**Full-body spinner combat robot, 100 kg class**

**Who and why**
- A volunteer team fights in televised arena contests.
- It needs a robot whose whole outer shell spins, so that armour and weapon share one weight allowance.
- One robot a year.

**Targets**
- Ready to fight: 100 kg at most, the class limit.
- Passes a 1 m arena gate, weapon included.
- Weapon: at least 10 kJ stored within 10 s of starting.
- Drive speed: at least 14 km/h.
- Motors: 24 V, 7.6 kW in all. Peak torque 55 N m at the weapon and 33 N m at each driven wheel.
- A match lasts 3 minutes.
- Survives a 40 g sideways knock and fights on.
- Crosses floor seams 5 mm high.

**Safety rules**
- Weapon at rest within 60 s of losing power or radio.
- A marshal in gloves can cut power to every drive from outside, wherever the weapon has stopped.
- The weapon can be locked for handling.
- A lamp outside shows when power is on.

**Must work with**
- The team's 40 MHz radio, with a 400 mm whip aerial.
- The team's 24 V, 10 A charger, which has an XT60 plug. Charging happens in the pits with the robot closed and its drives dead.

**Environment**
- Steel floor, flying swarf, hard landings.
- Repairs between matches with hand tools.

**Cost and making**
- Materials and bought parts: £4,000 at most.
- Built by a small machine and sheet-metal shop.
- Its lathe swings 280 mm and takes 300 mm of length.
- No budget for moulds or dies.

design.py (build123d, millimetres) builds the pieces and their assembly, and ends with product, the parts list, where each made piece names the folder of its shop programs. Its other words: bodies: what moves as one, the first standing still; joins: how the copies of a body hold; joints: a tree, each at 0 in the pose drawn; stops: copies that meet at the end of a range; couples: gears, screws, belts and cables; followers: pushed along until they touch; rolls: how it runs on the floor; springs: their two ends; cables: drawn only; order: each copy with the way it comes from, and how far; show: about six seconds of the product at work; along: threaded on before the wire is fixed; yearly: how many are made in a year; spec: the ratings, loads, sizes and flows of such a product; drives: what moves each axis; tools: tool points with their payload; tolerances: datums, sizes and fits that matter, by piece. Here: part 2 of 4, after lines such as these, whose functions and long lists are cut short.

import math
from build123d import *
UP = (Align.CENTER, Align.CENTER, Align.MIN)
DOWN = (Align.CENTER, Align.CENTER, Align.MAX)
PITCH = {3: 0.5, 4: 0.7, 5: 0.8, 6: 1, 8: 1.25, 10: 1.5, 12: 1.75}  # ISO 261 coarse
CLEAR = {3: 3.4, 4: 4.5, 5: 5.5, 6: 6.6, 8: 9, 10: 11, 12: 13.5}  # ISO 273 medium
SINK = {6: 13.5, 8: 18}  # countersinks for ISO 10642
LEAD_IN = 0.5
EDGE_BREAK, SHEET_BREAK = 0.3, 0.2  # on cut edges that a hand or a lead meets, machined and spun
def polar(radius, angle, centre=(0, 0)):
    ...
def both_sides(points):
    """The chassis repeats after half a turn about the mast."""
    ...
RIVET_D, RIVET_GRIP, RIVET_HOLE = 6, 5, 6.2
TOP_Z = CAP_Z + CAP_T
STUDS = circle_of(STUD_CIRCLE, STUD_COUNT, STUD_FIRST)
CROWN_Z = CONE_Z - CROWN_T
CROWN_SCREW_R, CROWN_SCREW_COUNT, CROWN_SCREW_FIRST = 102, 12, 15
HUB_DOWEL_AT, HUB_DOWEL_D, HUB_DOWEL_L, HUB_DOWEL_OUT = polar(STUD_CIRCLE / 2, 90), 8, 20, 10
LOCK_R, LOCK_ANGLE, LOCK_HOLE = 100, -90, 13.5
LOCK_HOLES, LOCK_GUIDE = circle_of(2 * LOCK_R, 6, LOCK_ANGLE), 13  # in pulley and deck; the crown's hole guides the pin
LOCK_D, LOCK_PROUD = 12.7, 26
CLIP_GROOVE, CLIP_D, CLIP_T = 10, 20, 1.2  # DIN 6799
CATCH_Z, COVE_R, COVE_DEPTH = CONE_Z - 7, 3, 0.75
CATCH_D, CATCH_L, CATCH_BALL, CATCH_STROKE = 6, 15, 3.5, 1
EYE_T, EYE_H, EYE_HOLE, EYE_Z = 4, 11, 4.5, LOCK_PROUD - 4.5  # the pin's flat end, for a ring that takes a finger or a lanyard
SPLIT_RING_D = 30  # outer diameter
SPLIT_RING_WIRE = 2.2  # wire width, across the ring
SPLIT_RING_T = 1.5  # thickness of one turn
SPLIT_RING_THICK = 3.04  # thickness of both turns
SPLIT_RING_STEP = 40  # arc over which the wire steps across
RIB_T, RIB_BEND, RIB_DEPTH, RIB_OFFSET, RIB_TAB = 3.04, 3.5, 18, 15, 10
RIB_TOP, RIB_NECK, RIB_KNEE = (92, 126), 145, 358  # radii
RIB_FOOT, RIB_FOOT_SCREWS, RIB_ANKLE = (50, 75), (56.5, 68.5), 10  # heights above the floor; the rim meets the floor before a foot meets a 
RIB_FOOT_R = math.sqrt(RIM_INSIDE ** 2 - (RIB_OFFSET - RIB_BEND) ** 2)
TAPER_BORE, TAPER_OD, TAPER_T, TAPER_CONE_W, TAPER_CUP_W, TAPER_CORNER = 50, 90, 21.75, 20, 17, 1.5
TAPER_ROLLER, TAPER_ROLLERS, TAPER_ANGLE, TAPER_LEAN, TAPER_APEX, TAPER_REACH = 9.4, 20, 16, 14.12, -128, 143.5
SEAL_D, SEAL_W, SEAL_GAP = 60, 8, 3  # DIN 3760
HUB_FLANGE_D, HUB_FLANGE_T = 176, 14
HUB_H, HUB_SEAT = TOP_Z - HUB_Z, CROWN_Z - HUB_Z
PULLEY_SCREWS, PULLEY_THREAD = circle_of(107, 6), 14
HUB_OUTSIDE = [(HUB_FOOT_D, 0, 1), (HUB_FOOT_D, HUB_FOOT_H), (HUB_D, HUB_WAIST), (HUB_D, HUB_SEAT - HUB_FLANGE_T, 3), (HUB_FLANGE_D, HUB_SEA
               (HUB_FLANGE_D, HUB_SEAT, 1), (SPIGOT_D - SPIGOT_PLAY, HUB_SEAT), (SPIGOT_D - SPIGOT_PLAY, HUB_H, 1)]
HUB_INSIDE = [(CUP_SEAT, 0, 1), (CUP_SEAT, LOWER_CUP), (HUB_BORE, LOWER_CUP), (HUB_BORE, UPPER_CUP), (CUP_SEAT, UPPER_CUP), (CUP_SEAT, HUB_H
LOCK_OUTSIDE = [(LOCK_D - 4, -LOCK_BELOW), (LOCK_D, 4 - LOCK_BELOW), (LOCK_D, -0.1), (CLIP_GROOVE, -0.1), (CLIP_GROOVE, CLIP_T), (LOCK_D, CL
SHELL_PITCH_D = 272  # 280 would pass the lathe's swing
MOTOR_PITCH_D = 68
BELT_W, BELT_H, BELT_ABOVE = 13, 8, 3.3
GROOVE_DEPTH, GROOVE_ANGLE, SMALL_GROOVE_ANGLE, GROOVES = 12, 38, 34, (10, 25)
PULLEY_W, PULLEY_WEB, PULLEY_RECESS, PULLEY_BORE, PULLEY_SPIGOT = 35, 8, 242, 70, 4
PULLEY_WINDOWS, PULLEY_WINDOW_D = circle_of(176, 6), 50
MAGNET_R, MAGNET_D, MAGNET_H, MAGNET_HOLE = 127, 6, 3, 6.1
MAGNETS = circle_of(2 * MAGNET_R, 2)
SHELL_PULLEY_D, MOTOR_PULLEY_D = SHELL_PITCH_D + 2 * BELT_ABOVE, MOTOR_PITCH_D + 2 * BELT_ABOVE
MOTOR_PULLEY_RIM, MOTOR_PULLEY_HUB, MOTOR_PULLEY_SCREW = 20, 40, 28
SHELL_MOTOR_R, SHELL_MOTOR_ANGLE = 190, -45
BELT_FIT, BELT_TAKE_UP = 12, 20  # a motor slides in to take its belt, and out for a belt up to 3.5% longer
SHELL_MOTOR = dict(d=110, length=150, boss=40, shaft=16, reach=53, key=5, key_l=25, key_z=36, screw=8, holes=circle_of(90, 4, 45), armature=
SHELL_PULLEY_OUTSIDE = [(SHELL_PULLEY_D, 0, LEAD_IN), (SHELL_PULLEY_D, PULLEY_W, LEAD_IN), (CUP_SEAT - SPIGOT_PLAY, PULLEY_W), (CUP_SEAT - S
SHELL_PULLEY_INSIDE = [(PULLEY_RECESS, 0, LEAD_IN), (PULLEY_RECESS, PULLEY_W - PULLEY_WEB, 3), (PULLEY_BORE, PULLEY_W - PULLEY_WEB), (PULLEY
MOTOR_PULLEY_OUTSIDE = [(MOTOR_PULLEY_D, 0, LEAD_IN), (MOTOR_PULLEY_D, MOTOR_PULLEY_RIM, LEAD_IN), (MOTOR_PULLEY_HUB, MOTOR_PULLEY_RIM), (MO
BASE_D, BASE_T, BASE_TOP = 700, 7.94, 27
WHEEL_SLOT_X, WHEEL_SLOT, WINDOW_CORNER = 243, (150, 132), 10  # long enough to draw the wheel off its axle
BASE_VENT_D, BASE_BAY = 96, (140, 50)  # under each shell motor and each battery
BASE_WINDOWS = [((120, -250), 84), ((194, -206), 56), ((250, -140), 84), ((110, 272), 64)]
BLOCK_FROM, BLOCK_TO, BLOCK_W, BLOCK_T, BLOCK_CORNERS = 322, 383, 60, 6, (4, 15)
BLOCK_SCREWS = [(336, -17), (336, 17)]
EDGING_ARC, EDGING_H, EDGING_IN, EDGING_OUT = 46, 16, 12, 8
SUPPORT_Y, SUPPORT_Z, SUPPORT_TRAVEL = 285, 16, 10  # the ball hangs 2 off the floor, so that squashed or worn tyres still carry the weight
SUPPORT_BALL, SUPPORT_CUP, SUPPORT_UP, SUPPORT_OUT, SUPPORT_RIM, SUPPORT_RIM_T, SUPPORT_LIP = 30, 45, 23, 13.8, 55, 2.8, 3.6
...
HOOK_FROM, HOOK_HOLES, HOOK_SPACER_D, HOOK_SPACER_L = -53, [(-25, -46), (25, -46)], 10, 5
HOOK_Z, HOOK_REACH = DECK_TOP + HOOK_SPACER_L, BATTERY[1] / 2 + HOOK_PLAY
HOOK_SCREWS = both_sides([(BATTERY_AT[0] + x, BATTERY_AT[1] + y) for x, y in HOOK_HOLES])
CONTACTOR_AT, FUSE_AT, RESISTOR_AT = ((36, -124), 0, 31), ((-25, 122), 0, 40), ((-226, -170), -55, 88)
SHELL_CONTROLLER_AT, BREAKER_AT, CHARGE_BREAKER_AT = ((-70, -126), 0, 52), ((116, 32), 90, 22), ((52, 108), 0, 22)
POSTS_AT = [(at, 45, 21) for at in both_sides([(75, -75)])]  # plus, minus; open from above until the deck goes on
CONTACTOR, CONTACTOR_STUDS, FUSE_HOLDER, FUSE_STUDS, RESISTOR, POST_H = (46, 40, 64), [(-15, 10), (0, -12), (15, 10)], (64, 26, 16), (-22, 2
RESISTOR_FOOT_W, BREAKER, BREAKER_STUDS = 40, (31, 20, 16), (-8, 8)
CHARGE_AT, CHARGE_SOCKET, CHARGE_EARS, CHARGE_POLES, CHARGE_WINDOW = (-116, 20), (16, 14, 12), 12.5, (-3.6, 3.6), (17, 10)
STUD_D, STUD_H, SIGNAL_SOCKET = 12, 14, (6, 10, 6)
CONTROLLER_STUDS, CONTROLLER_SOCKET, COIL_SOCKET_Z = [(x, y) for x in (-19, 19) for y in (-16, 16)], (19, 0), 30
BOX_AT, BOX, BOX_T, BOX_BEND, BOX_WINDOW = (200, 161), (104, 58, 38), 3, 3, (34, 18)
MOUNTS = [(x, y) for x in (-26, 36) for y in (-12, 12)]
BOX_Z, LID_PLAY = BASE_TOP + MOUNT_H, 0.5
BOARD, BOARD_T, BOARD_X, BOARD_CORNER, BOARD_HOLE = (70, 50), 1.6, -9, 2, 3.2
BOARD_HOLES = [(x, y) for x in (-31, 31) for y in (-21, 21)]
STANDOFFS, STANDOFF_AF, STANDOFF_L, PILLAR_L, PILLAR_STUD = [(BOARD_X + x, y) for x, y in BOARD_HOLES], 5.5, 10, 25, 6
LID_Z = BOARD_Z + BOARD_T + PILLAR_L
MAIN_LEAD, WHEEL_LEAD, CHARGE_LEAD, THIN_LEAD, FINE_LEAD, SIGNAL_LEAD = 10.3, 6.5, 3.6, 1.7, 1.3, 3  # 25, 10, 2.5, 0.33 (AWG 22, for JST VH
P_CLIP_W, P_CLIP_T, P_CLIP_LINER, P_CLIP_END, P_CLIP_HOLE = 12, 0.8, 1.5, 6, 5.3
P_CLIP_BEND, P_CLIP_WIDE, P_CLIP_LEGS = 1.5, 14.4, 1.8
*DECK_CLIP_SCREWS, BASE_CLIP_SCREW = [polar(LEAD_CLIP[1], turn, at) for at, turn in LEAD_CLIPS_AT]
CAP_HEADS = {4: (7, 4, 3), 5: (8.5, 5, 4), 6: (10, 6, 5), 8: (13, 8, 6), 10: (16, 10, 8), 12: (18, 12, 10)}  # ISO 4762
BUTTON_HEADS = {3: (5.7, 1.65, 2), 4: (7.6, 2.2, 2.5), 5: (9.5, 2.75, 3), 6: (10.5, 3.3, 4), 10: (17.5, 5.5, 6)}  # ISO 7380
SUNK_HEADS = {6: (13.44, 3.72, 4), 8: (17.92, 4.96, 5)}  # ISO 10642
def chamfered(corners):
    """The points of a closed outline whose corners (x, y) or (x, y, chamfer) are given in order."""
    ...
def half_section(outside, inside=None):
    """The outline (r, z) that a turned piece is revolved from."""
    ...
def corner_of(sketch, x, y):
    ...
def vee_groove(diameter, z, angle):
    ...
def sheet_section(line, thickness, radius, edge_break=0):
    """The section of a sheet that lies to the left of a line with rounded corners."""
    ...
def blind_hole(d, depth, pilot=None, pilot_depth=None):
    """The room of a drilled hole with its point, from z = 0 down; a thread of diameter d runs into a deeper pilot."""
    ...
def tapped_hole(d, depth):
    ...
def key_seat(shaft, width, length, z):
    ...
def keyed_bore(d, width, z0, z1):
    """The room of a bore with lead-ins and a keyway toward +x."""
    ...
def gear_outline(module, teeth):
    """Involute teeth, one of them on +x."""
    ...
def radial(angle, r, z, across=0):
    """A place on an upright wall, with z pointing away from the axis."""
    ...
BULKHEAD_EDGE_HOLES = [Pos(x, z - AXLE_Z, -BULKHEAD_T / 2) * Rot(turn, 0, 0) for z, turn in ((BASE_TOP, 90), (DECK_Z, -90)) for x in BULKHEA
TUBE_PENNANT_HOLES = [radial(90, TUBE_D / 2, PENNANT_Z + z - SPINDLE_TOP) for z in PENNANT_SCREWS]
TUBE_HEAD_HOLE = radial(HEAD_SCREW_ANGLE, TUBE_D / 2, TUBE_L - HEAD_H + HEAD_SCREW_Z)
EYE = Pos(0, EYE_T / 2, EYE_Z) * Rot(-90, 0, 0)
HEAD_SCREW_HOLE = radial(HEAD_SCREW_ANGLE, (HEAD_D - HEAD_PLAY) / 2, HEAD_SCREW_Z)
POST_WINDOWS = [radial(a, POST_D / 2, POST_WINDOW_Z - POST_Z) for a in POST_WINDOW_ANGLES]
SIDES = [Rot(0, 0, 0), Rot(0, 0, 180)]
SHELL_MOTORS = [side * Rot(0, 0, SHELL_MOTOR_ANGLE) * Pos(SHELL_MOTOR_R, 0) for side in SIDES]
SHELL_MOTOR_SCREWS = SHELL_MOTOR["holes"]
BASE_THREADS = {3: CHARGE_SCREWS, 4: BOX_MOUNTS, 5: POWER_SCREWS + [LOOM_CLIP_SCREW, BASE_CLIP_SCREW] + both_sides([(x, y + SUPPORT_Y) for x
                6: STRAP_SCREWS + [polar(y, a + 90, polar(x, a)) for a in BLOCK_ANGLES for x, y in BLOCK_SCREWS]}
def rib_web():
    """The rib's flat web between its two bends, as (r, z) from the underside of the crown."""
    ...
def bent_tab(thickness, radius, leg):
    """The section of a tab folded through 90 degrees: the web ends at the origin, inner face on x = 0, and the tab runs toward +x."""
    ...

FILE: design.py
def make_rib():
    tab = bent_tab(RIB_T, RIB_BEND, RIB_OFFSET + RIB_TAB)
    inner, outer = RIB_TOP
    low, high = (z - CROWN_Z for z in RIB_FOOT)
    with BuildPart() as rib:
        extrude(Plane.XZ.offset(RIB_OFFSET) * rib_web(), amount=RIB_T, dir=(0, -1, 0))
        extrude(Plane((inner, -RIB_OFFSET, -RIB_T - RIB_BEND), (0, 1, 0), (1, 0, 0)) * tab, amount=outer - inner, dir=(1, 0, 0))
        extrude(Plane((RIB_FOOT_R - RIB_T - RIB_BEND, -RIB_OFFSET, (low + high) / 2), (0, 1, 0), (0, 0, -1)) * tab, amount=(high - low) / 2, both=True)
        with Locations((CROWN_SCREW_R, 0, 0)):
            Hole(CLEAR[8] / 2, 2 * RIB_T)
        with Locations(*[radial(0, RIB_FOOT_R, z - CROWN_Z) for z in RIB_FOOT_SCREWS]):
            Hole(CLEAR[5] / 2, 2 * RIB_T)
    return rib.part


def make_hub():
    thread = tapped_hole(8, PULLEY_THREAD)
    with BuildPart() as hub:
        with BuildSketch(Plane.XZ):
            Polygon(*half_section(HUB_OUTSIDE, HUB_INSIDE), align=None)
        revolve(axis=Axis.Z)
        with Locations(*[(x, y, HUB_SEAT) for x, y in STUDS]):
            Hole(10 / 2, HUB_FLANGE_T + 1)
        with Locations((*HUB_DOWEL_AT, HUB_SEAT)):
            Hole((HUB_DOWEL_D - DOWEL_FIT) / 2, HUB_FLANGE_T + 1)
        with Locations(*[Pos(x, y) * Rot(180, 0, 0) for x, y in PULLEY_SCREWS]):
            add(thread, mode=Mode.SUBTRACT)
    return hub.part


def make_shell_pulley():
    magnet_hole = blind_hole(MAGNET_HOLE, MAGNET_H)
    with BuildPart() as pulley:
        with BuildSketch(Plane.XZ):
            Polygon(*half_section(SHELL_PULLEY_OUTSIDE, SHELL_PULLEY_INSIDE), align=None)
            for z in GROOVES:
                Polygon(*vee_groove(SHELL_PULLEY_D, z, GROOVE_ANGLE), align=None, mode=Mode.SUBTRACT)
        revolve(axis=Axis.Z)
        with Locations(*PULLEY_SCREWS):
            Hole(CLEAR[8] / 2)
        with Locations(*PULLEY_WINDOWS):
            Hole(PULLEY_WINDOW_D / 2)
        with Locations(*LOCK_HOLES):
            Hole(LOCK_HOLE / 2)
        with Locations(*[Pos(x, y) * Rot(180, 0, 0) for x, y in MAGNETS]):
            add(magnet_hole, mode=Mode.SUBTRACT)
    return pulley.part


def make_motor_pulley():
    bore = keyed_bore(SHELL_MOTOR["shaft"], SHELL_MOTOR["key"], 0, PULLEY_W)
    with BuildPart() as pulley:
        with BuildSketch(Plane.XZ):
            Polygon(*half_section(MOTOR_PULLEY_OUTSIDE), align=None)
            Polygon(*vee_groove(MOTOR_PULLEY_D, GROOVES[0], SMALL_GROOVE_ANGLE), align=None, mode=Mode.SUBTRACT)
        revolve(axis=Axis.Z)
        add(bore, mode=Mode.SUBTRACT)
        with Locations(radial(90, MOTOR_PULLEY_HUB / 2, MOTOR_PULLEY_SCREW)):
            Hole(6 / 2, MOTOR_PULLEY_HUB / 2)
    return pulley.part


def make_locking_pin():
    with BuildPart() as pin:
        with BuildSketch(Plane.XZ):
            Polygon(*half_section(LOCK_OUTSIDE), align=None)
            with Locations((LOCK_D / 2 - COVE_DEPTH + COVE_R, CATCH_Z - TOP_Z)):
                Circle(COVE_R, mode=Mode.SUBTRACT)
        revolve(axis=Axis.Z)
        with Locations(*[(0, side * (EYE_T + LOCK_D) / 2, LOCK_PROUD) for side in (1, -1)]):
            Box(LOCK_D, LOCK_D, 2 * EYE_H, mode=Mode.SUBTRACT)
        with Locations(EYE):
            Hole(EYE_HOLE / 2, LOCK_D)
    return pin.part


# Mast

def make_mast_flange():
    with BuildPart() as flange:
        Cylinder(FOOT_D / 2, FOOT_T, align=UP)
        Hole(POST_HOLE / 2)
        with Locations(*FOOT_SCREWS):
            Hole(CLEAR[10] / 2)
    return flange.part


def make_mast_post():
    with BuildPart() as post:
        with BuildSketch(Plane.XZ):
            Polygon(*half_section(POST_OUTSIDE, POST_INSIDE), align=None)
        revolve(axis=Axis.Z)
        with Locations(*POST_WINDOWS):
            Hole(POST_WINDOW_D / 2, POST_D / 2)
    return post.part


def make_mast_gusset():
    with BuildPart() as gusset:
        with BuildSketch():
            Polygon(*chamfered([(0, 0, GUSSET_SNIPE), (GUSSET_L, 0), (GUSSET_L, GUSSET_NOSE), (GUSSET_NOSE, GUSSET_H), (0, GUSSET_H)]), align=None)
        extrude(amount=GUSSET_T)
    return gusset.part


def make_spindle():
    with BuildPart() as spindle:
        with BuildSketch(Plane.XZ) as section:
            Polygon(*half_section(SPINDLE_OUTSIDE, SPINDLE_INSIDE), align=None)
            fillet(corner_of(section, UNDERCUT_D / 2, SPINDLE_SHOULDER), UNDERCUT_R)
            with Locations((TAPER_BORE / 2, SPINDLE_THREAD)):
                Rectangle(2 * RELIEF_DEPTH, THREAD_RELIEF, align=(Align.CENTER, Align.MAX), mode=Mode.SUBTRACT)
        revolve(axis=Axis.Z)
        with BuildSketch(Pos(TAB_FLOOR, 0, SPINDLE_L) * Rot(0, 90, 0)):  # the groove for the washer's tab
            SlotCenterToCenter(2 * (SPINDLE_L - SPINDLE_THREAD), TAB_W)
        extrude(amount=TAB_W, mode=Mode.SUBTRACT)
    return spindle.part


def make_seal_sleeve():
    with BuildPart() as sleeve:
        with BuildSketch(Plane.XZ):
            Polygon(*half_section(SLEEVE_OUTSIDE, SLEEVE_INSIDE), align=None)
        revolve(axis=Axis.Z)
    return sleeve.part


def make_top_tube():
    with BuildPart() as tube:
        with BuildSketch(Plane.XZ) as section:
            Polygon(*half_section(TUBE_OUTSIDE, TUBE_INSIDE), align=None)
            fillet(corner_of(section, SOCKET_D / 2, 0), TUBE_FILLET)
            with Locations((SOCKET_THREAD / 2, -TUBE_PILOT)):
                Rectangle(2, THREAD_RELIEF, align=(Align.CENTER, Align.MAX), mode=Mode.SUBTRACT)
        revolve(axis=Axis.Z)
        with Locations(*TUBE_PENNANT_HOLES):
            Hole(4 / 2, TUBE_D / 3)
        with Locations(TUBE_HEAD_HOLE):
            Hole(CLEAR[3] / 2, TUBE_D / 4)
    return tube.part


def make_mast_head():
    thread = tapped_hole(3, HEAD_THREAD)
    with BuildPart() as head:
        with BuildSketch(Plane.XZ):
            Polygon(*half_section(HEAD_OUTSIDE), align=None)
        revolve(axis=Axis.Z)
        with BuildSketch(Plane.XY.offset(HEAD_H)):  # the link's socket stands on the floor of this slot
            SlotOverall(LINK_L + LINK_PLAY, LINK_W + LINK_PLAY, rotation=90)
        extrude(amount=-LINK_SUNK - LINK_SOCKET_H, mode=Mode.SUBTRACT)
        with Locations(*[(0, y) for y in LINK_POLES]):
            Hole(LINK_WAY / 2)
        with Locations(HEAD_SCREW_HOLE):
            add(thread, mode=Mode.SUBTRACT)
        with Locations(AERIAL_AT):
            Hole(AERIAL_HOLE / 2)
        with Locations((LAMP_X, 0, HEAD_H)):
            CounterBoreHole(LAMP_WAY / 2, LAMP_SEAT / 2, LAMP_SUNK)
    return head.part


def pennant_outline():
    """The flag behind its fold."""
    with BuildSketch() as flag:
        Polygon((0, -PENNANT_H / 2), (PENNANT_L, -PENNANT_TIP / 2), (PENNANT_L, PENNANT_TIP / 2), (0, PENNANT_H / 2), align=None)
        fillet(flag.vertices().group_by(Axis.X)[-1], PENNANT_TIP / 2 - 0.5)
    return flag.sketch


def make_pennant():
    fold = PENNANT_T + PENNANT_BEND
    with BuildPart() as pennant:
        extrude(Plane((-PENNANT_OFFSET, fold, 0), (0, 1, 0), (1, 0, 0)) * pennant_outline(), amount=PENNANT_T, dir=(-1, 0, 0))
        extrude(Plane((-PENNANT_OFFSET, fold, 0), (1, 0, 0), (0, 0, -1)) * bent_tab(PENNANT_T, PENNANT_BEND, PENNANT_OFFSET + PENNANT_TAB), amount=PENNANT_H / 2, both=True)
        with Locations(*[radial(90, 0, z) for z in PENNANT_SCREWS]):
            Hole(CLEAR[4] / 2, fold)
    return pennant.part


# Chassis

def base_outline():
    with BuildSketch() as plate:
        Circle(BASE_D / 2)
        Circle(POST_HOLE / 2, mode=Mode.SUBTRACT)
        with Locations(*both_sides([(WHEEL_SLOT_X, 0)])):
            RectangleRounded(*WHEEL_SLOT, WINDOW_CORNER, mode=Mode.SUBTRACT)
        with Locations(*both_sides([(0, SUPPORT_Y)])):
            Circle(GUIDE_D / 2, mode=Mode.SUBTRACT)
        with Locations(CHARGE_AT):
            RectangleRounded(*CHARGE_WINDOW, 1, mode=Mode.SUBTRACT)
        with Locations(*SHELL_MOTORS):
            Circle(BASE_VENT_D / 2, mode=Mode.SUBTRACT)
        with Locations(*both_sides([BATTERY_AT])):
            RectangleRounded(*BASE_BAY, WINDOW_CORNER, mode=Mode.SUBTRACT)
        for at, d in BASE_WINDOWS:
            with Locations(*both_sides([at])):
                Circle(d / 2, mode=Mode.SUBTRACT)
        with Locations(*FOOT_SCREWS):
            Circle(CLEAR[10] / 2, mode=Mode.SUBTRACT)
    return plate.sketch


def make_base_plate():
    with BuildPart() as base:
        extrude(base_outline(), amount=BASE_T)
        chamfer(base.faces().filter_by(Plane.XY).edges(), EDGE_BREAK)
        with Locations(*[Pos(x, y) * Rot(180, 0, 0) for x, y in BULKHEAD_FEET]):
            CounterSinkHole(CLEAR[8] / 2, SINK[8] / 2, 2 * BASE_T, 90)
        for d, places in BASE_THREADS.items():
            with Locations(*[Pos(x, y) * Rot(180, 0, 0) for x, y in places]):
                CounterSinkHole(d / 2, d / 2 + EDGE_BREAK, 2 * BASE_T, 90)
    return base.part


def deck_outline():
    with BuildSketch() as windows:
        Circle(DECK_WINDOWS[1])
        Circle(DECK_WINDOWS[0], mode=Mode.SUBTRACT)
        for turn in (0, 90):
            Rectangle(DECK_SIZE[0], DECK_SPOKE, rotation=turn, mode=Mode.SUBTRACT)
        fillet(windows.vertices(), WINDOW_CORNER)
    with BuildSketch() as plate:
        RectangleRounded(*DECK_SIZE, DECK_CORNER)
        with Locations(*SHELL_MOTORS):
            Circle(DECK_LOBE)
            RectangleRounded(2 * DECK_FORK[0], DECK_FORK[1], DECK_CORNER)
        with Locations(*[side * Pos(BATTERY_AT[0], BATTERY_AT[1] - BATTERY[1] / 2 - TRAY_PLAY) for side in SIDES]):
            RectangleRounded(HOOK_W, BATTERY[1], DECK_CORNER, align=(Align.CENTER, Align.MAX))
        with Locations(*[side * Pos(*DECK_NOTCH) for side in SIDES]):  # the battery leads pass down here
            RectangleRounded(DECK_NOTCH[0] - BATTERY_AT[0] - HOOK_W / 2, DECK_SIZE[1], DECK_CORNER, align=(Align.MAX, Align.MIN), mode=Mode.SUBTRACT)
        Circle(DECK_HOLE / 2, mode=Mode.SUBTRACT)
        with Locations(*[motor * Pos(DECK_LOBE - BELT_FIT, 0) for motor in SHELL_MOTORS]):  # a fork: the motor slides right out, with its pulley on
            SlotCenterToCenter(2 * DECK_LOBE, SHELL_MOTOR["boss"] + 1, mode=Mode.SUBTRACT)
        with Locations(*[motor * Pos(x + (BELT_TAKE_UP - BELT_FIT) / 2, y) for motor in SHELL_MOTORS for x, y in SHELL_MOTOR_SCREWS]):
            SlotCenterToCenter(BELT_FIT + BELT_TAKE_UP, CLEAR[8], mode=Mode.SUBTRACT)
        add(windows.sketch, mode=Mode.SUBTRACT)
        with Locations(*LOCK_HOLES):
            Circle(LOCK_HOLE / 2, mode=Mode.SUBTRACT)
    return plate.sketch


def make_deck():
    with BuildPart() as deck:
        extrude(deck_outline(), amount=DECK_T)
        with Locations(SENSOR_AT):
            Hole(SENSOR_D / 2)
        with Locations(*BULKHEAD_FEET):
            Hole(CLEAR[8] / 2)
        with Locations(*HOOK_SCREWS, *DECK_CLIP_SCREWS):
            Hole(5 / 2)
    return deck.part


def block_outline():
    with BuildSketch() as block:
        with Locations((BLOCK_FROM, 0)):
            Rectangle(BLOCK_TO - BLOCK_FROM, BLOCK_W, align=(Align.MIN, Align.CENTER))
        for end, radius in zip((0, -1), BLOCK_CORNERS):
            fillet(block.vertices().group_by(Axis.X)[end], radius)
    return Pos(-BLOCK_FROM, 0) * block.sketch


def make_bump_block():
    with BuildPart() as block:
        extrude(block_outline(), amount=BLOCK_T)
        extrude(block_outline(), amount=-BASE_T)
        with Locations((-BLOCK_FROM, 0)):
            Cylinder(BASE_D / 2, BASE_T, align=DOWN, mode=Mode.SUBTRACT)
        with Locations(*[(x - BLOCK_FROM, y, BLOCK_T) for x, y in BLOCK_SCREWS]):
            CounterSinkHole(CLEAR[6] / 2, SINK[6] / 2, counter_sink_angle=90)
    return block.part


def make_support_guide():
    with BuildPart() as guide:
        with BuildSketch(Plane.XZ):
            Polygon(*half_section(GUIDE_OUTSIDE, GUIDE_INSIDE), align=None)
        revolve(axis=Axis.Z)
        with Locations(*SUPPORT_SCREWS):
            Hole(CLEAR[5] / 2)
    return guide.part


def make_support_piston():
    with BuildPart() as piston:
        with BuildSketch(Plane.XZ):
            Polygon(*half_section(PISTON_OUTSIDE, PISTON_INSIDE), align=None)
        revolve(axis=Axis.Z)
    return piston.part


def make_support_spring():
    with BuildPart() as spring:
        Cylinder(SPRING_D / 2, SPRING_L, align=UP)
        Hole(SPRING_D / 2 - SPRING_WIRE)
    return spring.part

# Wheel drives

def make_bulkhead():
    edge_hole, dowel_hole = tapped_hole(8, BULKHEAD_THREAD), blind_hole(DOWEL_D - DOWEL_FIT, DOWEL_DEPTH, DOWEL_D - 0.2, DOWEL_DEPTH + 1)
    with BuildPart() as bulkhead:
        with BuildSketch():
            with Locations((BULKHEAD_FROM, BASE_TOP - AXLE_Z)):
                Rectangle(BULKHEAD_TO - BULKHEAD_FROM, DECK_Z - BASE_TOP, align=(Align.MIN, Align.MIN))
            for at, size in BULKHEAD_WINDOWS:
                with Locations(at):
                    RectangleRounded(*size, BULKHEAD_CORNER, mode=Mode.SUBTRACT)
        extrude(amount=-BULKHEAD_T)
        for at, d, depth, relief in BULKHEAD_SEATS:
            with Locations(at):
                CounterBoreHole(relief / 2, d / 2, depth)
                Cone(d / 2, d / 2 + LEAD_IN, LEAD_IN, align=DOWN, mode=Mode.SUBTRACT)
        with Locations(PINION_AT):
            Hole(MOTOR_PILOT / 2)
        with Locations(*WHEEL_MOTOR_SCREWS):
            CounterBoreHole(CLEAR[6] / 2, MOTOR_CBORE[0] / 2, MOTOR_CBORE[1])
        with Locations(*CASE_SCREWS):
            Hole(6 / 2)
        with Locations(*CONTROLLER_SCREWS):
            Hole(4 / 2)
        with Locations(*CASE_DOWELS):
            add(dowel_hole, mode=Mode.SUBTRACT)
        with Locations(*BULKHEAD_EDGE_HOLES):
            add(edge_hole, mode=Mode.SUBTRACT)
    return bulkhead.part


def case_outline():
    corners = sorted(CASE_SCREWS + CASE_DOWELS, key=lambda at: math.atan2(at[1] - LAY_AT[1], at[0] - LAY_AT[0]))
    with BuildSketch() as outline:
        Polygon(*corners, align=None)
        offset(amount=CASE_CORNER)
    return outline.sketch


def boss_outline():
    """One boss round both bearings."""
    big, small = (d / 2 for d in CASE_BOSSES)
    leave = math.degrees(math.acos((big - small) / math.hypot(*LAY_AT)))
    with BuildSketch() as outline:
        with BuildLine():
            near = CenterArc((0, 0), big, GEAR_LINE + leave, 360 - 2 * leave)
            far = CenterArc(LAY_AT, small, GEAR_LINE - leave, 2 * leave)
            Line(near @ 1, far @ 0)
            Line(far @ 1, near @ 0)
        make_face()
    return outline.sketch


def make_gear_case():
    dowel_hole = blind_hole(DOWEL_D + DOWEL_FIT, DOWEL_DEPTH, DOWEL_D - 0.2, DOWEL_DEPTH + 1)
    with BuildPart() as case:
        extrude(case_outline(), amount=CASE_TOP)
        extrude(boss_outline(), amount=CASE_H)
        Cylinder(AXLE_SEAL_BOSS[0] / 2, AXLE_SEAL_BOSS[1], align=UP)
        for at, d in GEAR_POCKETS:
            with Locations(at):
                Hole(d / 2, GEAR_ROOM)
        for at, (_, _, d, width), relief, deeper in (((0, 0), AXLE_BEARING, AXLE_SEAL_D - PRESS, CASE_H), (LAY_AT, LAY_BEARING, LAY_RELIEF, GEAR_GAP)):
            with Locations(Pos(*at, GEAR_ROOM) * Rot(180, 0, 0)):
                CounterBoreHole(relief / 2, d / 2, width, width + deeper)
                Cone(d / 2, d / 2 + LEAD_IN, LEAD_IN, align=DOWN, mode=Mode.SUBTRACT)
        with Locations(*CASE_SCREWS):
            Hole(CLEAR[6] / 2)
        with Locations(*[Pos(x, y) * Rot(180, 0, 0) for x, y in CASE_DOWELS]):
            add(dowel_hole, mode=Mode.SUBTRACT)
    return case.part


def make_motor_pinion():
    bore = keyed_bore(WHEEL_MOTOR["shaft"], WHEEL_MOTOR["key"], -PINION_HUB_L, PINION_W)
    with BuildPart() as pinion:
        extrude(gear_outline(FIRST_MODULE, PINION_TEETH), amount=PINION_W, dir=(0, 0, 1))
        Cylinder(PINION_HUB_D / 2, PINION_HUB_L, align=DOWN)
        add(bore, mode=Mode.SUBTRACT)
        with Locations(radial(90, PINION_HUB_D / 2, -PINION_HUB_L / 2)):
            Hole(4 / 2, PINION_HUB_D / 2)
    return pinion.part


def make_layshaft():
    seat = key_seat(LAY_GEAR_BORE, *LAY_KEY, LAY_KEY_Z)
    with BuildSketch() as gaps:
        Circle(LAYSHAFT_D)
        add(gear_outline(SECOND_MODULE, LAYSHAFT_TEETH), mode=Mode.SUBTRACT)
    with BuildPart() as shaft:
        with BuildSketch(Plane.XZ):
            Polygon(*half_section(LAYSHAFT_OUTSIDE), align=None)
        revolve(axis=Axis.Z)
        extrude(gaps.sketch, amount=GEAR_ROOM, dir=(0, 0, 1), mode=Mode.SUBTRACT)
        add(seat, mode=Mode.SUBTRACT)
    return shaft.part


def make_layshaft_gear():
    bore = keyed_bore(LAY_GEAR_BORE, LAY_KEY[0], 0, LAY_GEAR_W)
    with BuildPart() as gear:
        extrude(gear_outline(FIRST_MODULE, LAY_GEAR_TEETH), amount=LAY_GEAR_W, dir=(0, 0, 1))
        add(bore, mode=Mode.SUBTRACT)
    return gear.part


def make_axle_gear():
    bore = keyed_bore(AXLE_D, AXLE_GEAR_KEY[0], 0, AXLE_GEAR_W)
    with BuildPart() as gear:
        extrude(gear_outline(SECOND_MODULE, AXLE_GEAR_TEETH), amount=AXLE_GEAR_W, dir=(0, 0, 1))
        add(bore, mode=Mode.SUBTRACT)
    return gear.part


def make_axle():
    seats, thread = [key_seat(AXLE_D, *key) for key in AXLE_KEYS], tapped_hole(8, AXLE_THREAD)
    with BuildPart() as axle:
        with BuildSketch(Plane.XZ):
            Polygon(*half_section(AXLE_OUTSIDE), align=None)
        revolve(axis=Axis.Z)
        add(seats, mode=Mode.SUBTRACT)
        with Locations((0, 0, AXLE_END)):
            add(thread, mode=Mode.SUBTRACT)
    return axle.part


def make_wheel_spacer():
    with BuildPart() as spacer:
        with BuildSketch(Plane.XZ):
            Polygon(*half_section(SPACER_OUTSIDE, SPACER_INSIDE), align=None)
        revolve(axis=Axis.Z)
    return spacer.part


def make_wheel_washer():
    with BuildPart() as washer:
        Cylinder(END_WASHER_D / 2, END_WASHER_T, align=UP)
        Hole(CLEAR[8] / 2)
    return washer.part


# Battery holders and electronics box

def channel_section(width, height, thickness, radius):
    """A U of that inner width that stands on y = 0, open upward, height over all."""
    return sheet_section([(width / 2, height), (width / 2, thickness), (-width / 2, thickness), (-width / 2, height)], thickness, radius)


def make_battery_tray():
    with BuildPart() as tray:
        extrude(Plane.YZ * channel_section(BATTERY[1] + 2 * TRAY_PLAY, TRAY_SIDE, TRAY_T, TRAY_BEND), amount=BATTERY[0] / 2, both=True)
        Box(2 * STRAP_FOOT, STRAP_W, TRAY_T, align=UP)
        with Locations((-STRAP_SCREW_X, 0), (STRAP_SCREW_X, 0)):
            Hole(CLEAR[6] / 2)
    return tray.part


def make_battery_strap():
    leg = BATTERY[0] / 2 + STRAP_PLAY + STRAP_T / 2
    middle = [(-STRAP_FOOT, STRAP_T / 2), (-leg, STRAP_T / 2), (-leg, STRAP_H + STRAP_T / 2), (leg, STRAP_H + STRAP_T / 2), (leg, STRAP_T / 2), (STRAP_FOOT, STRAP_T / 2)]
    with BuildPart() as strap:
        with BuildSketch(Plane.XZ):
            with BuildLine():
                FilletPolyline(*middle, radius=STRAP_BEND + STRAP_T / 2)
            trace(line_width=STRAP_T)
        extrude(amount=STRAP_W / 2, both=True)
        with Locations((-STRAP_SCREW_X, 0), (STRAP_SCREW_X, 0)):
            Hole(CLEAR[6] / 2, 2 * STRAP_T)
    return strap.part


def make_battery_hook():
    section = sheet_section([(HOOK_FROM, 0), (HOOK_REACH, 0), (HOOK_REACH, -HOOK_LIP)], HOOK_T, HOOK_BEND)
    with BuildPart() as hook:
        extrude(Plane.YZ * section, amount=HOOK_W / 2, both=True)
        with Locations(*HOOK_HOLES):
            Hole(CLEAR[5] / 2)
    return hook.part


def make_floor_pad():
    with BuildPart() as pad:
        Box(*FLOOR_PAD, PAD_T, align=UP)
    return pad.part


def make_strap_pad():
    with BuildPart() as pad:
        Box(*TOP_PAD, align=UP)
    return pad.part


def make_electronics_box():
    with BuildPart() as box:
        extrude(Plane.XZ * channel_section(BOX[0] - 2 * BOX_T, BOX[2], BOX_T, BOX_BEND), amount=BOX[1] / 2, both=True)
        with BuildSketch(Plane.YZ):  # the leads leave through this notch
            with Locations((0, BOX[2])):
                RectangleRounded(BOX_WINDOW[0], 2 * BOX_WINDOW[1], BOX_T)
        extrude(amount=-BOX[0], mode=Mode.SUBTRACT)
        with Locations(*MOUNTS):
            Hole(CLEAR[4] / 2)
        with Locations(*STANDOFFS):
            Hole(CLEAR[3] / 2)
    return box.part


def make_box_lid():
    with BuildPart() as lid:
        section = channel_section(BOX[1] + 2 * LID_PLAY, LID_Z + BOX_T - BOX_Z, BOX_T, BOX_BEND)
        extrude(Plane((0, 0, BOX_T), (0, 1, 0), (-1, 0, 0)) * section, amount=BOX[0] / 2, both=True)
        with Locations(*STANDOFFS):
            Hole(CLEAR[3] / 2)
    return lid.part


def make_mixer_board():
    with BuildPart() as board:
        with BuildSketch():
            RectangleRounded(*BOARD, BOARD_CORNER)
        extrude(amount=BOARD_T)
        with Locations(*BOARD_HOLES):
            Hole(BOARD_HOLE / 2)
    return board.part


# Bought: fasteners

def hex_socket(key, top, depth):
    with BuildPart() as socket:
        with BuildSketch(Plane.XY.offset(top)):
            RegularPolygon(key / 2, 6, major_radius=False)
        extrude(amount=-depth)
    return socket.part


def shank(d, length):
    """The half section of a plain thread, from the axis at its tip."""
    return [(0, -length), (d / 2, -length, min(0.12 * d, 0.6))]


def make_cap_screw(d, length):
    head, height, key = CAP_HEADS[d]
    socket = hex_socket(key, height, 0.55 * height)
    with BuildPart() as screw:
        with BuildSketch(Plane.XZ):
            Polygon(*chamfered([*shank(d, length), (d / 2, 0), (head / 2, 0), (head / 2, height, 0.08 * d), (0, height)]), align=None)
        revolve(axis=Axis.Z)
        add(socket, mode=Mode.SUBTRACT)
    return screw.part


def make_button_screw(d, length):
    head, height, key = BUTTON_HEADS[d]
    socket = hex_socket(key, height, 0.6 * height)
    with BuildPart() as screw:
        with BuildSketch(Plane.XZ):
            with BuildLine():
                Polyline(*chamfered([(0.6 * key, height), (0, height), *shank(d, length), (d / 2, 0), (head / 2, 0), (head / 2, 0.15 * height)]))
                RadiusArc((head / 2, 0.15 * height), (0.6 * key, height), -0.55 * head)
            make_face()
        revolve(axis=Axis.Z)
        add(socket, mode=Mode.SUBTRACT)
    return screw.part


def make_sunk_screw(d, length):
    head, height, key = SUNK_HEADS[d]
    socket = hex_socket(key, 0, 0.6 * height)
    with BuildPart() as screw:
        with BuildSketch(Plane.XZ):
            Polygon(*chamfered([*shank(d, length), (d / 2, -height), (head / 2, 0), (0, 0)]), align=None)
        revolve(axis=Axis.Z)
        add(socket, mode=Mode.SUBTRACT)
    return screw.part


def make_hex_screw(d, length, flats, height):
    head = make_nut(d, flats, height)
    with BuildPart() as screw:
        with BuildSketch(Plane.XZ):
            Polygon(*chamfered([*shank(d, length), (d / 2, height), (0, height)]), align=None)
        revolve(axis=Axis.Z)
        add(head)
    return screw.part


def make_shoulder_screw():
    """Its shoulder stands on z = 0."""
    (head, height, key), (neck, neck_l) = STEM_HEAD, STEM_NECK
    socket = hex_socket(key, STEM_L + height, 0.6 * height)
    with BuildPart() as screw:
        with BuildSketch(Plane.XZ):
            Polygon(*chamfered([*shank(6, STEM_THREAD), (6 / 2, -neck_l), (neck / 2, -neck_l), (neck / 2, 0), (STEM_D / 2, 0), (STEM_D / 2, STEM_L), (head / 2, STEM_L),
                                (head / 2, STEM_L + height, LEAD_IN), (0, STEM_L + height)]), align=None)
        revolve(axis=Axis.Z)
        add(socket, mode=Mode.SUBTRACT)
    return screw.part


def make_set_screw(d, length):
    socket = hex_socket(d / 2, 0, 0.39 * length)
    with BuildPart() as screw:
        with BuildSketch(Plane.XZ):
            Polygon(*chamfered([*shank(d, length), (d / 2, 0), (0, 0)]), align=None)
        revolve(axis=Axis.Z)
        add(socket, mode=Mode.SUBTRACT)
    return screw.part


def make_nut(d, flats, height, collar=0):
    """A hexagon nut; a lock nut has its nylon collar on top."""
    with BuildPart() as nut:
        Cylinder(0.58 * flats, height, align=UP)
        chamfer(nut.edges().filter_by(GeomType.CIRCLE), 0.07 * flats)
        with BuildSketch():
            RegularPolygon(flats / 2, 6, major_radius=False)
        extrude(amount=height, mode=Mode.INTERSECT)
        if collar:
            with Locations((0, 0, height)):
                Cone(0.47 * flats, 0.4 * flats, collar, align=UP)
        Hole(d / 2)
    return nut.part


def make_washer(bore, outside, thickness):
    with BuildPart() as washer:
        Cylinder(outside / 2, thickness, align=UP)
        Hole(bore / 2)
    return washer.part


def make_rivet():
    head, height = 1.75 * RIVET_D, 0.6 * RIVET_D
    dome = (head ** 2 / 4 + height ** 2) / (2 * height)
    with BuildPart() as rivet:
        with BuildSketch(Plane.XZ):
            with BuildLine():
                Polyline((head / 2, 0), (RIVET_D / 2, 0), (RIVET_D / 2, -RIVET_GRIP), (head / 2, -RIVET_GRIP))
                RadiusArc((head / 2, -RIVET_GRIP), (0, -RIVET_GRIP - height), dome)
                Line((0, -RIVET_GRIP - height), (0, height))
                RadiusArc((0, height), (head / 2, 0), dome)
            make_face()
        revolve(axis=Axis.Z)
    return rivet.part


def make_pin(d, length, end):
    with BuildPart() as pin:
        Cylinder(d / 2, length, align=UP)
        chamfer(pin.edges().filter_by(GeomType.CIRCLE), end)
    return pin.part


def make_key(width, length):
    with BuildPart() as key:
        with BuildSketch():
            SlotOverall(length, width)
        extrude(amount=width)
        chamfer(key.faces().sort_by(Axis.Z)[0].edges() + key.faces().sort_by(Axis.Z)[-1].edges(), 0.05 * width)
    return key.part


def make_pin_clip():
    with BuildPart() as clip:
        with BuildSketch():
            Circle(CLIP_D / 2)
            Circle(CLIP_GROOVE / 2, mode=Mode.SUBTRACT)
            Rectangle(CLIP_D, 0.83 * CLIP_GROOVE, align=(Align.MIN, Align.CENTER), mode=Mode.SUBTRACT)
        extrude(amount=CLIP_T)
    return clip.part


def make_split_ring_ring():
    mean = (SPLIT_RING_D - SPLIT_RING_WIRE) / 2
    with BuildPart() as ring:
        for turn, start in ((0, SPLIT_RING_STEP / 2 + 2), (1, SPLIT_RING_STEP / 2)):
            with BuildSketch(Plane.XZ.rotated((0, 0, start))):
                with Locations((mean, SPLIT_RING_T / 2 + turn * (SPLIT_RING_THICK - SPLIT_RING_T))):
                    RectangleRounded(SPLIT_RING_WIRE, SPLIT_RING_T, 0.3 * SPLIT_RING_T)
            revolve(axis=Axis.Z, revolution_arc=358 - SPLIT_RING_STEP)
        for k in range(7):  # the wire steps from the lower turn up to the upper one
            rise = (k / 6) ** 2 * (3 - k / 3)
            with BuildSketch(Plane.XZ.rotated((0, 0, (k / 6 - 0.5) * SPLIT_RING_STEP))):
                with Locations((mean, SPLIT_RING_T / 2 + rise * (SPLIT_RING_THICK - SPLIT_RING_T))):
                    RectangleRounded(SPLIT_RING_WIRE, SPLIT_RING_T, 0.3 * SPLIT_RING_T)
        loft()
    return ring.part


def make_catch_body():
    """A ball plunger; its nose lies on z = 0, and its rolled lip keeps the ball in."""
    lip, socket = 0.06 * CATCH_BALL, hex_socket(CATCH_D / 2, 0.4 * CATCH_D - CATCH_L, 0.4 * CATCH_D)
    with BuildPart() as body:
        Cylinder(CATCH_D / 2, CATCH_L, align=DOWN)
        chamfer(body.edges().filter_by(GeomType.CIRCLE), LEAD_IN)
        Hole(0.48 * CATCH_BALL, lip)
        with Locations((0, 0, -lip)):
            Cylinder(CATCH_BALL / 2 + 0.05, 0.6 * CATCH_L, align=DOWN, mode=Mode.SUBTRACT)
        add(socket, mode=Mode.SUBTRACT)
    return body.part


def make_catch_ball():
    with BuildPart() as ball:
        with Locations((0, 0, CATCH_STROKE - CATCH_BALL / 2)):
            Sphere(CATCH_BALL / 2)
    return ball.part


def make_locknut():
    with BuildPart() as nut:
        with BuildSketch(Plane.XZ):
            Polygon((TAPER_BORE / 2, 0), (NUT_FACE_D / 2, 0), (NUT_D / 2, NUT_SLOT[1]), (NUT_D / 2, NUT_H - 1), (NUT_D / 2 - 1, NUT_H), (TAPER_BORE / 2, NUT_H), align=None)
        revolve(axis=Axis.Z)
        with PolarLocations(NUT_D / 2, 4):
            Box(2 * NUT_SLOT[1], NUT_SLOT[0], NUT_H, align=UP, mode=Mode.SUBTRACT)
    return nut.part


def make_tab_washer():
    with BuildPart() as washer:
        with BuildSketch():
            Circle(NUT_FACE_D / 2)
            with PolarLocations(TAB_WASHER_D / 2, 13):
                Rectangle(TAB_WASHER_D - NUT_FACE_D, TAB_W - 0.4, align=(Align.MAX, Align.CENTER))
            Circle(TAPER_BORE / 2 + 0.1, mode=Mode.SUBTRACT)
            with Locations((TAB_FLOOR + 0.2, 0)):
                Rectangle(TAB_W, TAB_W - 0.2, align=(Align.MIN, Align.CENTER))
        extrude(amount=TAB_WASHER_T)
        with Locations((TAB_WASHER_D / 2, 0, 0)):  # one tab is bent up into a slot of the nut
            Box(NUT_SLOT[1] + 0.5, TAB_W - 0.4, TAB_WASHER_T, align=(Align.MAX, Align.CENTER, Align.MIN), mode=Mode.SUBTRACT)
        with Locations((NUT_D / 2 - 1, 0, 0)):
            Box(TAB_WASHER_T, TAB_W - 0.4, NUT_H / 2, align=(Align.MAX, Align.CENTER, Align.MIN))
    return washer.part


def make_standoff(length, stud=0):
    with BuildPart() as standoff:
        Cylinder(0.59 * STANDOFF_AF, length, align=UP)
        chamfer(standoff.edges().filter_by(GeomType.CIRCLE), 0.08 * STANDOFF_AF)
        with BuildSketch():
            RegularPolygon(STANDOFF_AF / 2, 6, major_radius=False, rotation=30)
        extrude(amount=length, mode=Mode.INTERSECT)
        with Locations((0, 0, length)):
            Hole(3 / 2, stud or length)
        if stud:
            Cylinder(3 / 2 - 0.65 * PITCH[3], stud, align=DOWN)
            with Locations((0, 0, -stud)):
                Cylinder(3 / 2, stud - 1.5 * PITCH[3], align=UP)
            chamfer(standoff.edges().group_by(Axis.Z)[0], 0.6 * PITCH[3])
    return standoff.part


# Bought: bearings, seals, belts and wheels

def make_bearing_inner_ring(bore, shoulder, outside, width):
    return make_washer(bore, shoulder, width)


def make_bearing_outer_ring(bore, shoulder, outside, width):
    """With the balls and their two seals."""
    with BuildPart() as ring:
        Cylinder(outside / 2, width, align=UP)
        chamfer(ring.edges().filter_by(GeomType.CIRCLE), 0.3)
        Hole(shoulder / 2 + 0.1)
        with Locations((0, 0, 0), (0, 0, width)):
            Hole((outside - shoulder + bore) / 2, 0.3)
    return ring.part


def make_roller_bearing_inner_ring():
    bore, _, _, width = AXLE_BEARING
    flange, low, high = ROLLER_FLANGES[0], ROLLER_FLANGE_W, width - ROLLER_FLANGE_W
    with BuildPart() as ring:
        with BuildSketch(Plane.XZ):
            Polygon(*half_section([(flange, 0), (flange, low), (ROLLER_RACE, low), (ROLLER_RACE, high), (flange, high), (flange, width)], [(bore, 0), (bore, width)]), align=None)
        revolve(axis=Axis.Z)
    return ring.part


def make_roller_bearing_outer_ring():
    """With the rollers and their cage, which run between the flanges of the inner ring."""
    _, _, outside, width = AXLE_BEARING
    flange, rollers = ROLLER_FLANGES[1], ROLLER_RACE + 2 * ROLLER_PLAY
    low, high = ROLLER_FLANGE_W + ROLLER_PLAY, width - ROLLER_FLANGE_W - ROLLER_PLAY
    with BuildPart() as ring:
        with BuildSketch(Plane.XZ):
            Polygon(*half_section([(outside, 0, 0.3), (outside, width, 0.3)], [(flange, 0), (flange, low), (rollers, low), (rollers, high), (flange, high), (flange, width)]), align=None)
        revolve(axis=Axis.Z)
    return ring.part


def make_axle_seal():
    """The bearing's side lies on z = 0; the lip faces the swarf."""
    r, outside = SHIM_D / 2, AXLE_SEAL_D / 2
    with BuildPart() as seal:
        with BuildSketch(Plane.XZ):
            Polygon((outside, 0), (outside, AXLE_SEAL_W), (outside - 0.8, AXLE_SEAL_W), (outside - 0.8, 1.2), (r + 0.9, 1.2), (r + 0.5, AXLE_SEAL_W - 0.4), (r, AXLE_SEAL_W - 0.4), (r + 0.5, 0), align=None)
        revolve(axis=Axis.Z)
    return seal.part


def make_taper_bearing_cup():
    slope = math.tan(math.radians(TAPER_ANGLE))
    with BuildPart() as cup:
        Cylinder(TAPER_OD / 2, TAPER_CUP_W, align=UP)
        fillet(cup.edges().filter_by(GeomType.CIRCLE).sort_by(Axis.Z)[0], TAPER_CORNER)
        Cone(0.04 - TAPER_APEX * slope, 0.04 + (TAPER_CUP_W - TAPER_APEX) * slope, TAPER_CUP_W, align=UP, mode=Mode.SUBTRACT)
    return cup.part


def make_taper_bearing_cone():
    """The inner ring with its rollers and cage."""
    half = math.radians(TAPER_ANGLE - TAPER_LEAN)
    slope, long, rib = math.tan(math.radians(TAPER_LEAN) - half), 0.68 * TAPER_CONE_W, 0.12 * TAPER_ROLLER
    low, high, front = TAPER_T - 0.87 * TAPER_CONE_W, TAPER_T - 0.19 * TAPER_CONE_W, TAPER_T - TAPER_CONE_W
    r_low, r_high = (low - TAPER_APEX) * slope + 0.05, (high - TAPER_APEX) * slope + 0.05
    cage, flare = (TAPER_BORE + TAPER_OD) / 4 + 0.2 * TAPER_ROLLER, 0.41 * TAPER_CONE_W * math.tan(math.radians(TAPER_LEAN))
    with BuildPart() as cone:
        with Locations((0, 0, (low + high) / 2)):
            Cone(cage - flare, cage + flare, 0.82 * TAPER_CONE_W)
            Cone(cage - flare - rib, cage + flare - rib, 0.82 * TAPER_CONE_W, mode=Mode.SUBTRACT)
        with Locations(*[Rot(0, 0, 360 * k / TAPER_ROLLERS) * Pos(0, 0, TAPER_APEX) * Rot(0, TAPER_LEAN, 0) * Pos(0, 0, TAPER_REACH) for k in range(TAPER_ROLLERS)]):
            Cone((TAPER_REACH - long / 2) * math.tan(half), (TAPER_REACH + long / 2) * math.tan(half), long)
        with BuildSketch(Plane.XZ):
            Polygon((TAPER_BORE / 2, front), (r_low + rib, front), (r_low + rib, low), (r_low, low), (r_high, high), (r_high + 3 * rib, high), (r_high + 3 * rib, TAPER_T), (TAPER_BORE / 2, TAPER_T), align=None)
        revolve(axis=Axis.Z)
        fillet(cone.edges().filter_by(GeomType.CIRCLE).group_by(Axis.Z)[-1].sort_by(SortBy.RADIUS)[0], TAPER_CORNER)
    return cone.part


def make_hub_seal():
    """The air side lies on z = 0; the lip and its garter spring face the grease."""
    r, room = SEAL_D / 2, (TAPER_OD - SEAL_D) / 2
    case = [(0.95, 0), (1, 0.1), (1, 0.9), (0.95, 1), (0.8, 1), (0.8, 0.28)]
    lip = [(0.3, 0.28), (0.25, 0.42), (0.3, 0.56), (0.3, 0.95), (0.23, 0.95), (0, 0.72), (0.2, 0.28), (0.22, 0)]
    with BuildPart() as seal:
        with BuildSketch(Plane.XZ):
            Polygon(*[(r + a * room, b * SEAL_W) for a, b in case], *[(r + a * SEAL_W, b * SEAL_W) for a, b in lip], align=None)
            with Locations((r + 0.34 * SEAL_W, 0.7 * SEAL_W)):
                Circle(0.08 * SEAL_W)
        revolve(axis=Axis.Z)
    return seal.part


def make_v_belt():
    big, small = SHELL_PITCH_D / 2, MOTOR_PITCH_D / 2
    leave = math.degrees(math.acos((big - small) / SHELL_MOTOR_R))
    motor = (SHELL_MOTOR_R, 0)
    narrow = BELT_W / 2 - BELT_H * math.tan(math.radians(GROOVE_ANGLE / 2))
    with BuildPart() as belt:
        with BuildLine() as pitch_line:
            Line(polar(big, leave), polar(small, leave, motor))
            ThreePointArc(polar(small, leave, motor), polar(small, 0, motor), polar(small, -leave, motor))
            Line(polar(small, -leave, motor), polar(big, -leave))
            ThreePointArc(polar(big, -leave), polar(big, 180), polar(big, leave))
        with BuildSketch(Plane((*polar(big, leave), 0), (*polar(1, leave), 0), (*polar(1, leave - 90), 0))):
            Polygon((BELT_ABOVE, -BELT_W / 2), (BELT_ABOVE, BELT_W / 2), (BELT_ABOVE - BELT_H, narrow), (BELT_ABOVE - BELT_H, -narrow), align=None)
        sweep(path=pitch_line.wire())
    return belt.part


def make_wheel_centre():
    bore = keyed_bore(AXLE_D, WHEEL_KEY[0], 0, WHEEL_W)
    with BuildPart() as centre:
        Cylinder(WHEEL_RIM_D / 2, WHEEL_W, align=UP)
        with BuildSketch(Plane.XZ) as dishes:
            with Locations((WHEEL_HUB_D / 2, -WHEEL_WEB / 2), (WHEEL_HUB_D / 2, WHEEL_W + WHEEL_WEB / 2)):
                Rectangle((WHEEL_RIM_D - WHEEL_HUB_D - WHEEL_WEB) / 2, WHEEL_W, align=(Align.MIN, Align.CENTER))
            fillet(dishes.vertices(), WHEEL_WEB / 2)
        revolve(axis=Axis.Z, mode=Mode.SUBTRACT)
        add(bore, mode=Mode.SUBTRACT)
    return centre.part


def make_tyre():
    with BuildPart() as tyre:
        Cylinder(WHEEL_D / 2, WHEEL_W, align=UP)
        fillet(tyre.edges().filter_by(GeomType.CIRCLE), WHEEL_W / 10)
        Hole(WHEEL_RIM_D / 2)
    return tyre.part


def make_ball_support_housing():
    middle = SUPPORT_BALL / 2 - SUPPORT_OUT
    mouth = math.sqrt(SUPPORT_BALL ** 2 / 4 - (middle + SUPPORT_LIP) ** 2)
    with BuildPart() as housing:
        Cylinder(SUPPORT_CUP / 2, SUPPORT_UP, align=UP)
        fillet(housing.edges().group_by(Axis.Z)[-1], SUPPORT_CUP * 0.12)
        Cylinder(SUPPORT_RIM / 2, SUPPORT_RIM_T, align=DOWN)
        Cone(mouth + 0.9, SUPPORT_CUP / 2 + 0.5, SUPPORT_LIP, align=DOWN)
        with Locations((0, 0, middle)):
            Sphere(SUPPORT_BALL / 2 + 0.1, mode=Mode.SUBTRACT)
    return housing.part


def make_ball_support_ball():
    with BuildPart() as ball:
        with Locations((0, 0, SUPPORT_BALL / 2 - SUPPORT_OUT)):
            Sphere(SUPPORT_BALL / 2)
    return ball.part


def make_edging():
    with BuildPart() as edging:
        with BuildSketch(Plane.XZ.rotated((0, 0, -EDGING_ARC / 2))) as section:
            with Locations((BASE_D / 2 - EDGING_IN, 0)):
                Rectangle(EDGING_IN + EDGING_OUT, EDGING_H, align=(Align.MIN, Align.CENTER))
            fillet(section.vertices().group_by(Axis.X)[-1], EDGING_OUT - 1)
            Rectangle(BASE_D, BASE_T, mode=Mode.SUBTRACT)
        revolve(axis=Axis.Z, revolution_arc=EDGING_ARC)
    return edging.part


# Bought: motors and electrics

def armature_section(motor, play=0):
    """Rear journal, commutator, stack and front journal, from the back of the motor forward."""
    length, journal, stack = motor["length"], motor["shaft"] + 1 + play / 10, motor["armature"] + play
    steps = [(journal, 0.97, 0.9), (0.55 * stack, 0.9, 0.75), (stack, 0.75, 0.12)]
    return [corner for d, back, front in steps for corner in ((d, -back * length - play / 4), (d, -front * length + (play / 4 if d == stack else -play / 4)))] + [(journal, -0.12 * length + play / 4)]


def make_motor_case(motor):
    """The can with its magnets, end plates and two terminal studs; the shaft leaves the face at z = 0."""
    r, length, thread = motor["d"] / 2, motor["length"], motor["screw"]
    room = armature_section(motor, 1)
    with BuildPart() as case:
        Cylinder(r, length, align=DOWN)
        chamfer(case.edges().filter_by(GeomType.CIRCLE), 1.5)
        Cylinder(motor["boss"] / 2, 3, align=UP)
        with BuildSketch(Plane.XZ):
            Polygon(*half_section(room + [(room[-1][0], 3)]), align=None)
            with Locations((r, -0.1 * length), (r, -0.86 * length)):  # seams of the end plates
                Rectangle(1, 1)
        revolve(axis=Axis.Z, mode=Mode.SUBTRACT)
        with Locations(*motor["holes"]):
            Hole(thread / 2, 2 * thread)
        with Locations(*[radial(motor["stud_way"], r - 1, z) for z in motor["studs"]]):
            Cylinder(STUD_D / 2 + 2, 3, align=UP)
            Cylinder(STUD_D / 2, STUD_H + 1, align=UP)
    return case.part


def make_motor_armature(motor):
    inside = armature_section(motor)
    seat = key_seat(motor["shaft"], motor["key"], motor["key_l"], motor["key_z"])
    with BuildPart() as armature:
        with BuildSketch(Plane.XZ):
            Polygon(*half_section(inside + [(inside[-1][0], 3), (motor["shaft"], 3), (motor["shaft"], motor["reach"], LEAD_IN)]), align=None)
        revolve(axis=Axis.Z)
        add(seat, mode=Mode.SUBTRACT)
    return armature.part


def make_battery():
    length, width, height = BATTERY
    with BuildPart() as battery:
        with BuildSketch():
            RectangleRounded(length, width, 4)
        extrude(amount=height)
        with Locations(*[(side * (length - TERMINAL[0]) / 2, TERMINAL_Y, height - TERMINAL[2]) for side in (1, -1)]):
            Box(*TERMINAL, align=UP, mode=Mode.SUBTRACT)
            Cylinder(STUD_D / 2, STUD_H, align=UP)
    return battery.part


def flanged_block(size, half, screw, foot_width=None):
    """A box on a foot with two screw holes, as most power parts come."""
    with BuildPart() as block:
        with BuildSketch():
            RectangleRounded(2 * (half + 1.2 * screw), foot_width or size[1], 3)
        extrude(amount=FLANGE_T)
        with BuildSketch():
            RectangleRounded(size[0], size[1], 3)
        extrude(amount=size[2])
        with Locations((-half, 0), (half, 0)):
            Hole(CLEAR[screw] / 2)
    return block.part


def make_controller(size, ears, screw, studs, stud_height, socket):
    body = flanged_block(size, ears, screw)
    with BuildPart() as controller:
        add(body)
        with Locations(*[(x, y, size[2]) for x, y in studs]):
            Cylinder(STUD_D / 2, stud_height, align=UP)
        with Locations((*socket, size[2])):
            Box(*SIGNAL_SOCKET, align=UP)
        with Locations((0, 0, size[2])), GridLocations(5, 0, round(size[0] / 14), 1):  # cooling fins
            Box(2, size[1] - 8, STUD_H / 2, align=UP)
    return controller.part


def make_contactor():
    body = flanged_block(CONTACTOR, CONTACTOR_AT[2], 5)
    with BuildPart() as contactor:
        add(body)
        with Locations(*[(x, y, CONTACTOR[2]) for x, y in CONTACTOR_STUDS]):
            Cylinder(STUD_D / 2, 2 * STUD_H, align=UP)
        with Locations(radial(90, CONTACTOR[1] / 2, COIL_SOCKET_Z)):
            Box(*SIGNAL_SOCKET, align=UP)
    return contactor.part


def make_fuse_holder():
    body = flanged_block(FUSE_HOLDER, FUSE_AT[2], 5)
    with BuildPart() as holder:
        add(body)
        with Locations(*[(x, 0, FUSE_HOLDER[2]) for x in FUSE_STUDS]):
            Cylinder(STUD_D / 2, STUD_H + 4, align=UP)
        with Locations((0, 0, FUSE_HOLDER[2])):  # the fuse between the studs
            Box(2 * FUSE_STUDS[1], STUD_D + 2, 2, align=UP)
            Box(FUSE_STUDS[1], STUD_D + 6, 8, align=UP)
    return holder.part


def make_brake_resistor():
    body = flanged_block(RESISTOR, RESISTOR_AT[2], 5, RESISTOR_FOOT_W)
    with BuildPart() as resistor:
        add(body)
        with Locations((0, 0, RESISTOR[2])), GridLocations(0, 8, 1, 6):
            Box(RESISTOR[0], 3, 8, mode=Mode.SUBTRACT)
        with Locations(*[radial(90, RESISTOR[1] / 2, RESISTOR[2] / 2, x) for x in FUSE_STUDS]):
            Cylinder(STUD_D / 3, STUD_H, align=UP)
    return resistor.part


def make_breaker():
    body = flanged_block(BREAKER, BREAKER_AT[2], 5)
    with BuildPart() as breaker:
        add(body)
        with Locations(*[(x, 0, BREAKER[2]) for x in BREAKER_STUDS]):
            Cylinder(STUD_D / 3, STUD_H, align=UP)
    return breaker.part


def make_power_post():
    body = flanged_block((26, 26, 20), POSTS_AT[0][2], 5)
    with BuildPart() as post:
        add(body)
        Cylinder(STUD_D / 2 + 2, POST_H, align=UP)
    return post.part


def make_charge_socket():
    body = flanged_block(CHARGE_SOCKET, CHARGE_EARS, 3)
    with BuildPart() as socket:
        add(body)
        with Locations(*[(x, 0, CHARGE_SOCKET[2]) for x in CHARGE_POLES]):  # sleeved solder cups
            Cylinder(CHARGE_LEAD / 2 + 0.7, STUD_H / 2, align=UP)
        with Locations(*[(x, 0) for x in CHARGE_POLES]):
            Hole(CHARGE_LEAD / 2, CHARGE_SOCKET[2] - FLANGE_T)
    return socket.part


def make_link_socket():
    with BuildPart() as socket:
        with BuildSketch():
            SlotOverall(LINK_L, LINK_W, rotation=90)
        extrude(amount=-LINK_SOCKET_H)
        with Locations(*[(0, y) for y in LINK_POLES]):
            Hole(LINK_PIN / 2 + 0.03, LINK_PIN_L + 1)
        with Locations(*[(0, y, -LINK_SOCKET_H) for y in LINK_POLES]):
            Cylinder(LINK_BARREL / 2, LINK_BARREL_L, align=DOWN)
    return socket.part


def make_link_plug():
    """A copper bar of 30 mm2 inside the body bridges the poles; the loop is of nylon cord, and folds when it is hit."""
    with BuildPart() as plug:
        with BuildSketch():
            SlotOverall(LINK_L, LINK_W, rotation=90)
        extrude(amount=LINK_H)
        with Locations(*[(0, y) for y in LINK_POLES]):
            Cylinder(LINK_PIN / 2, LINK_PIN_L, align=DOWN)
        with Locations((0, *LINK_LOOP_AT)):
            Torus((LINK_LOOP + LINK_CORD) / 2, LINK_CORD / 2, rotation=(0, 90, 0))
    return plug.part


def make_power_lamp():
    with BuildPart() as lamp:
        Cylinder(2.5, 8.6, align=UP)
        fillet(lamp.edges().group_by(Axis.Z)[-1], 2.4)
        Cylinder(2.9, 1, align=UP)
        Box(3, 0.5, 4, align=DOWN)
    return lamp.part

def make_aerial():
    with BuildPart() as aerial:
        with BuildLine(Plane.XZ) as whip:
            droop = JernArc((0, 0), (0, 1), AERIAL_BEND, -AERIAL_LEAN)
            Line(droop @ 1, droop @ 1 + (droop % 1) * (AERIAL_L - droop.length))
        with BuildSketch():
            Circle(AERIAL_D / 2)
        sweep(path=whip.wire())
        Cylinder(AERIAL_FOOT / 2, AERIAL_FOOT_L, align=DOWN)
        Cylinder(AERIAL_FOOT / 2 + 1, 2, align=UP)
    return aerial.part


def make_grommet():
    """Its outer lip lies on z = 0."""
    r = POST_WINDOW_D / 2
    with BuildPart() as grommet:
        Cylinder(r, GROMMET_GROOVE, align=DOWN)
        with Locations((0, 0, GROMMET_WALL / 2), (0, 0, -GROMMET_GROOVE - GROMMET_WALL / 2)):
            Cylinder(r + GROMMET_WALL / 2, GROMMET_WALL)
        Hole(r - GROMMET_WALL)
        fillet(grommet.edges().group_by(Axis.Z)[0] + grommet.edges().group_by(Axis.Z)[-1], GROMMET_WALL / 2)
    return grommet.part


def clip_height(bore):
    return bore / 2 + P_CLIP_LINER + P_CLIP_T


def make_p_clip_band(bore, screw, *_):
    """The leads run along y."""
    height, end, upper = clip_height(bore), screw + P_CLIP_END, P_CLIP_LEGS - P_CLIP_T / 2
    loop, bend = height - P_CLIP_T / 2, P_CLIP_BEND + P_CLIP_T / 2
    fall = math.degrees(math.asin((height - upper - bend) / (loop + bend)))
    knee = polar(loop + bend, fall)[0]
    with BuildPart() as band:
        with BuildLine(Plane.XZ) as path:
            Line((end, P_CLIP_T / 2), (0, P_CLIP_T / 2))
            CenterArc((0, height), loop, -90, -270 - fall)
            CenterArc((knee, upper + bend), bend, 180 - fall, 90 + fall)
            Line((knee, upper), (end, upper))
        with BuildSketch(Plane((end, 0, P_CLIP_T / 2), (0, 1, 0), (-1, 0, 0))):
            Rectangle(P_CLIP_W, P_CLIP_T)
        sweep(path=path.line)
        with Locations((screw, 0)):
            Hole(P_CLIP_HOLE / 2, 5)
        fillet(band.edges().filter_by(Axis.Z).group_by(Axis.X)[-1], 0.4 * P_CLIP_W)
    return band.part
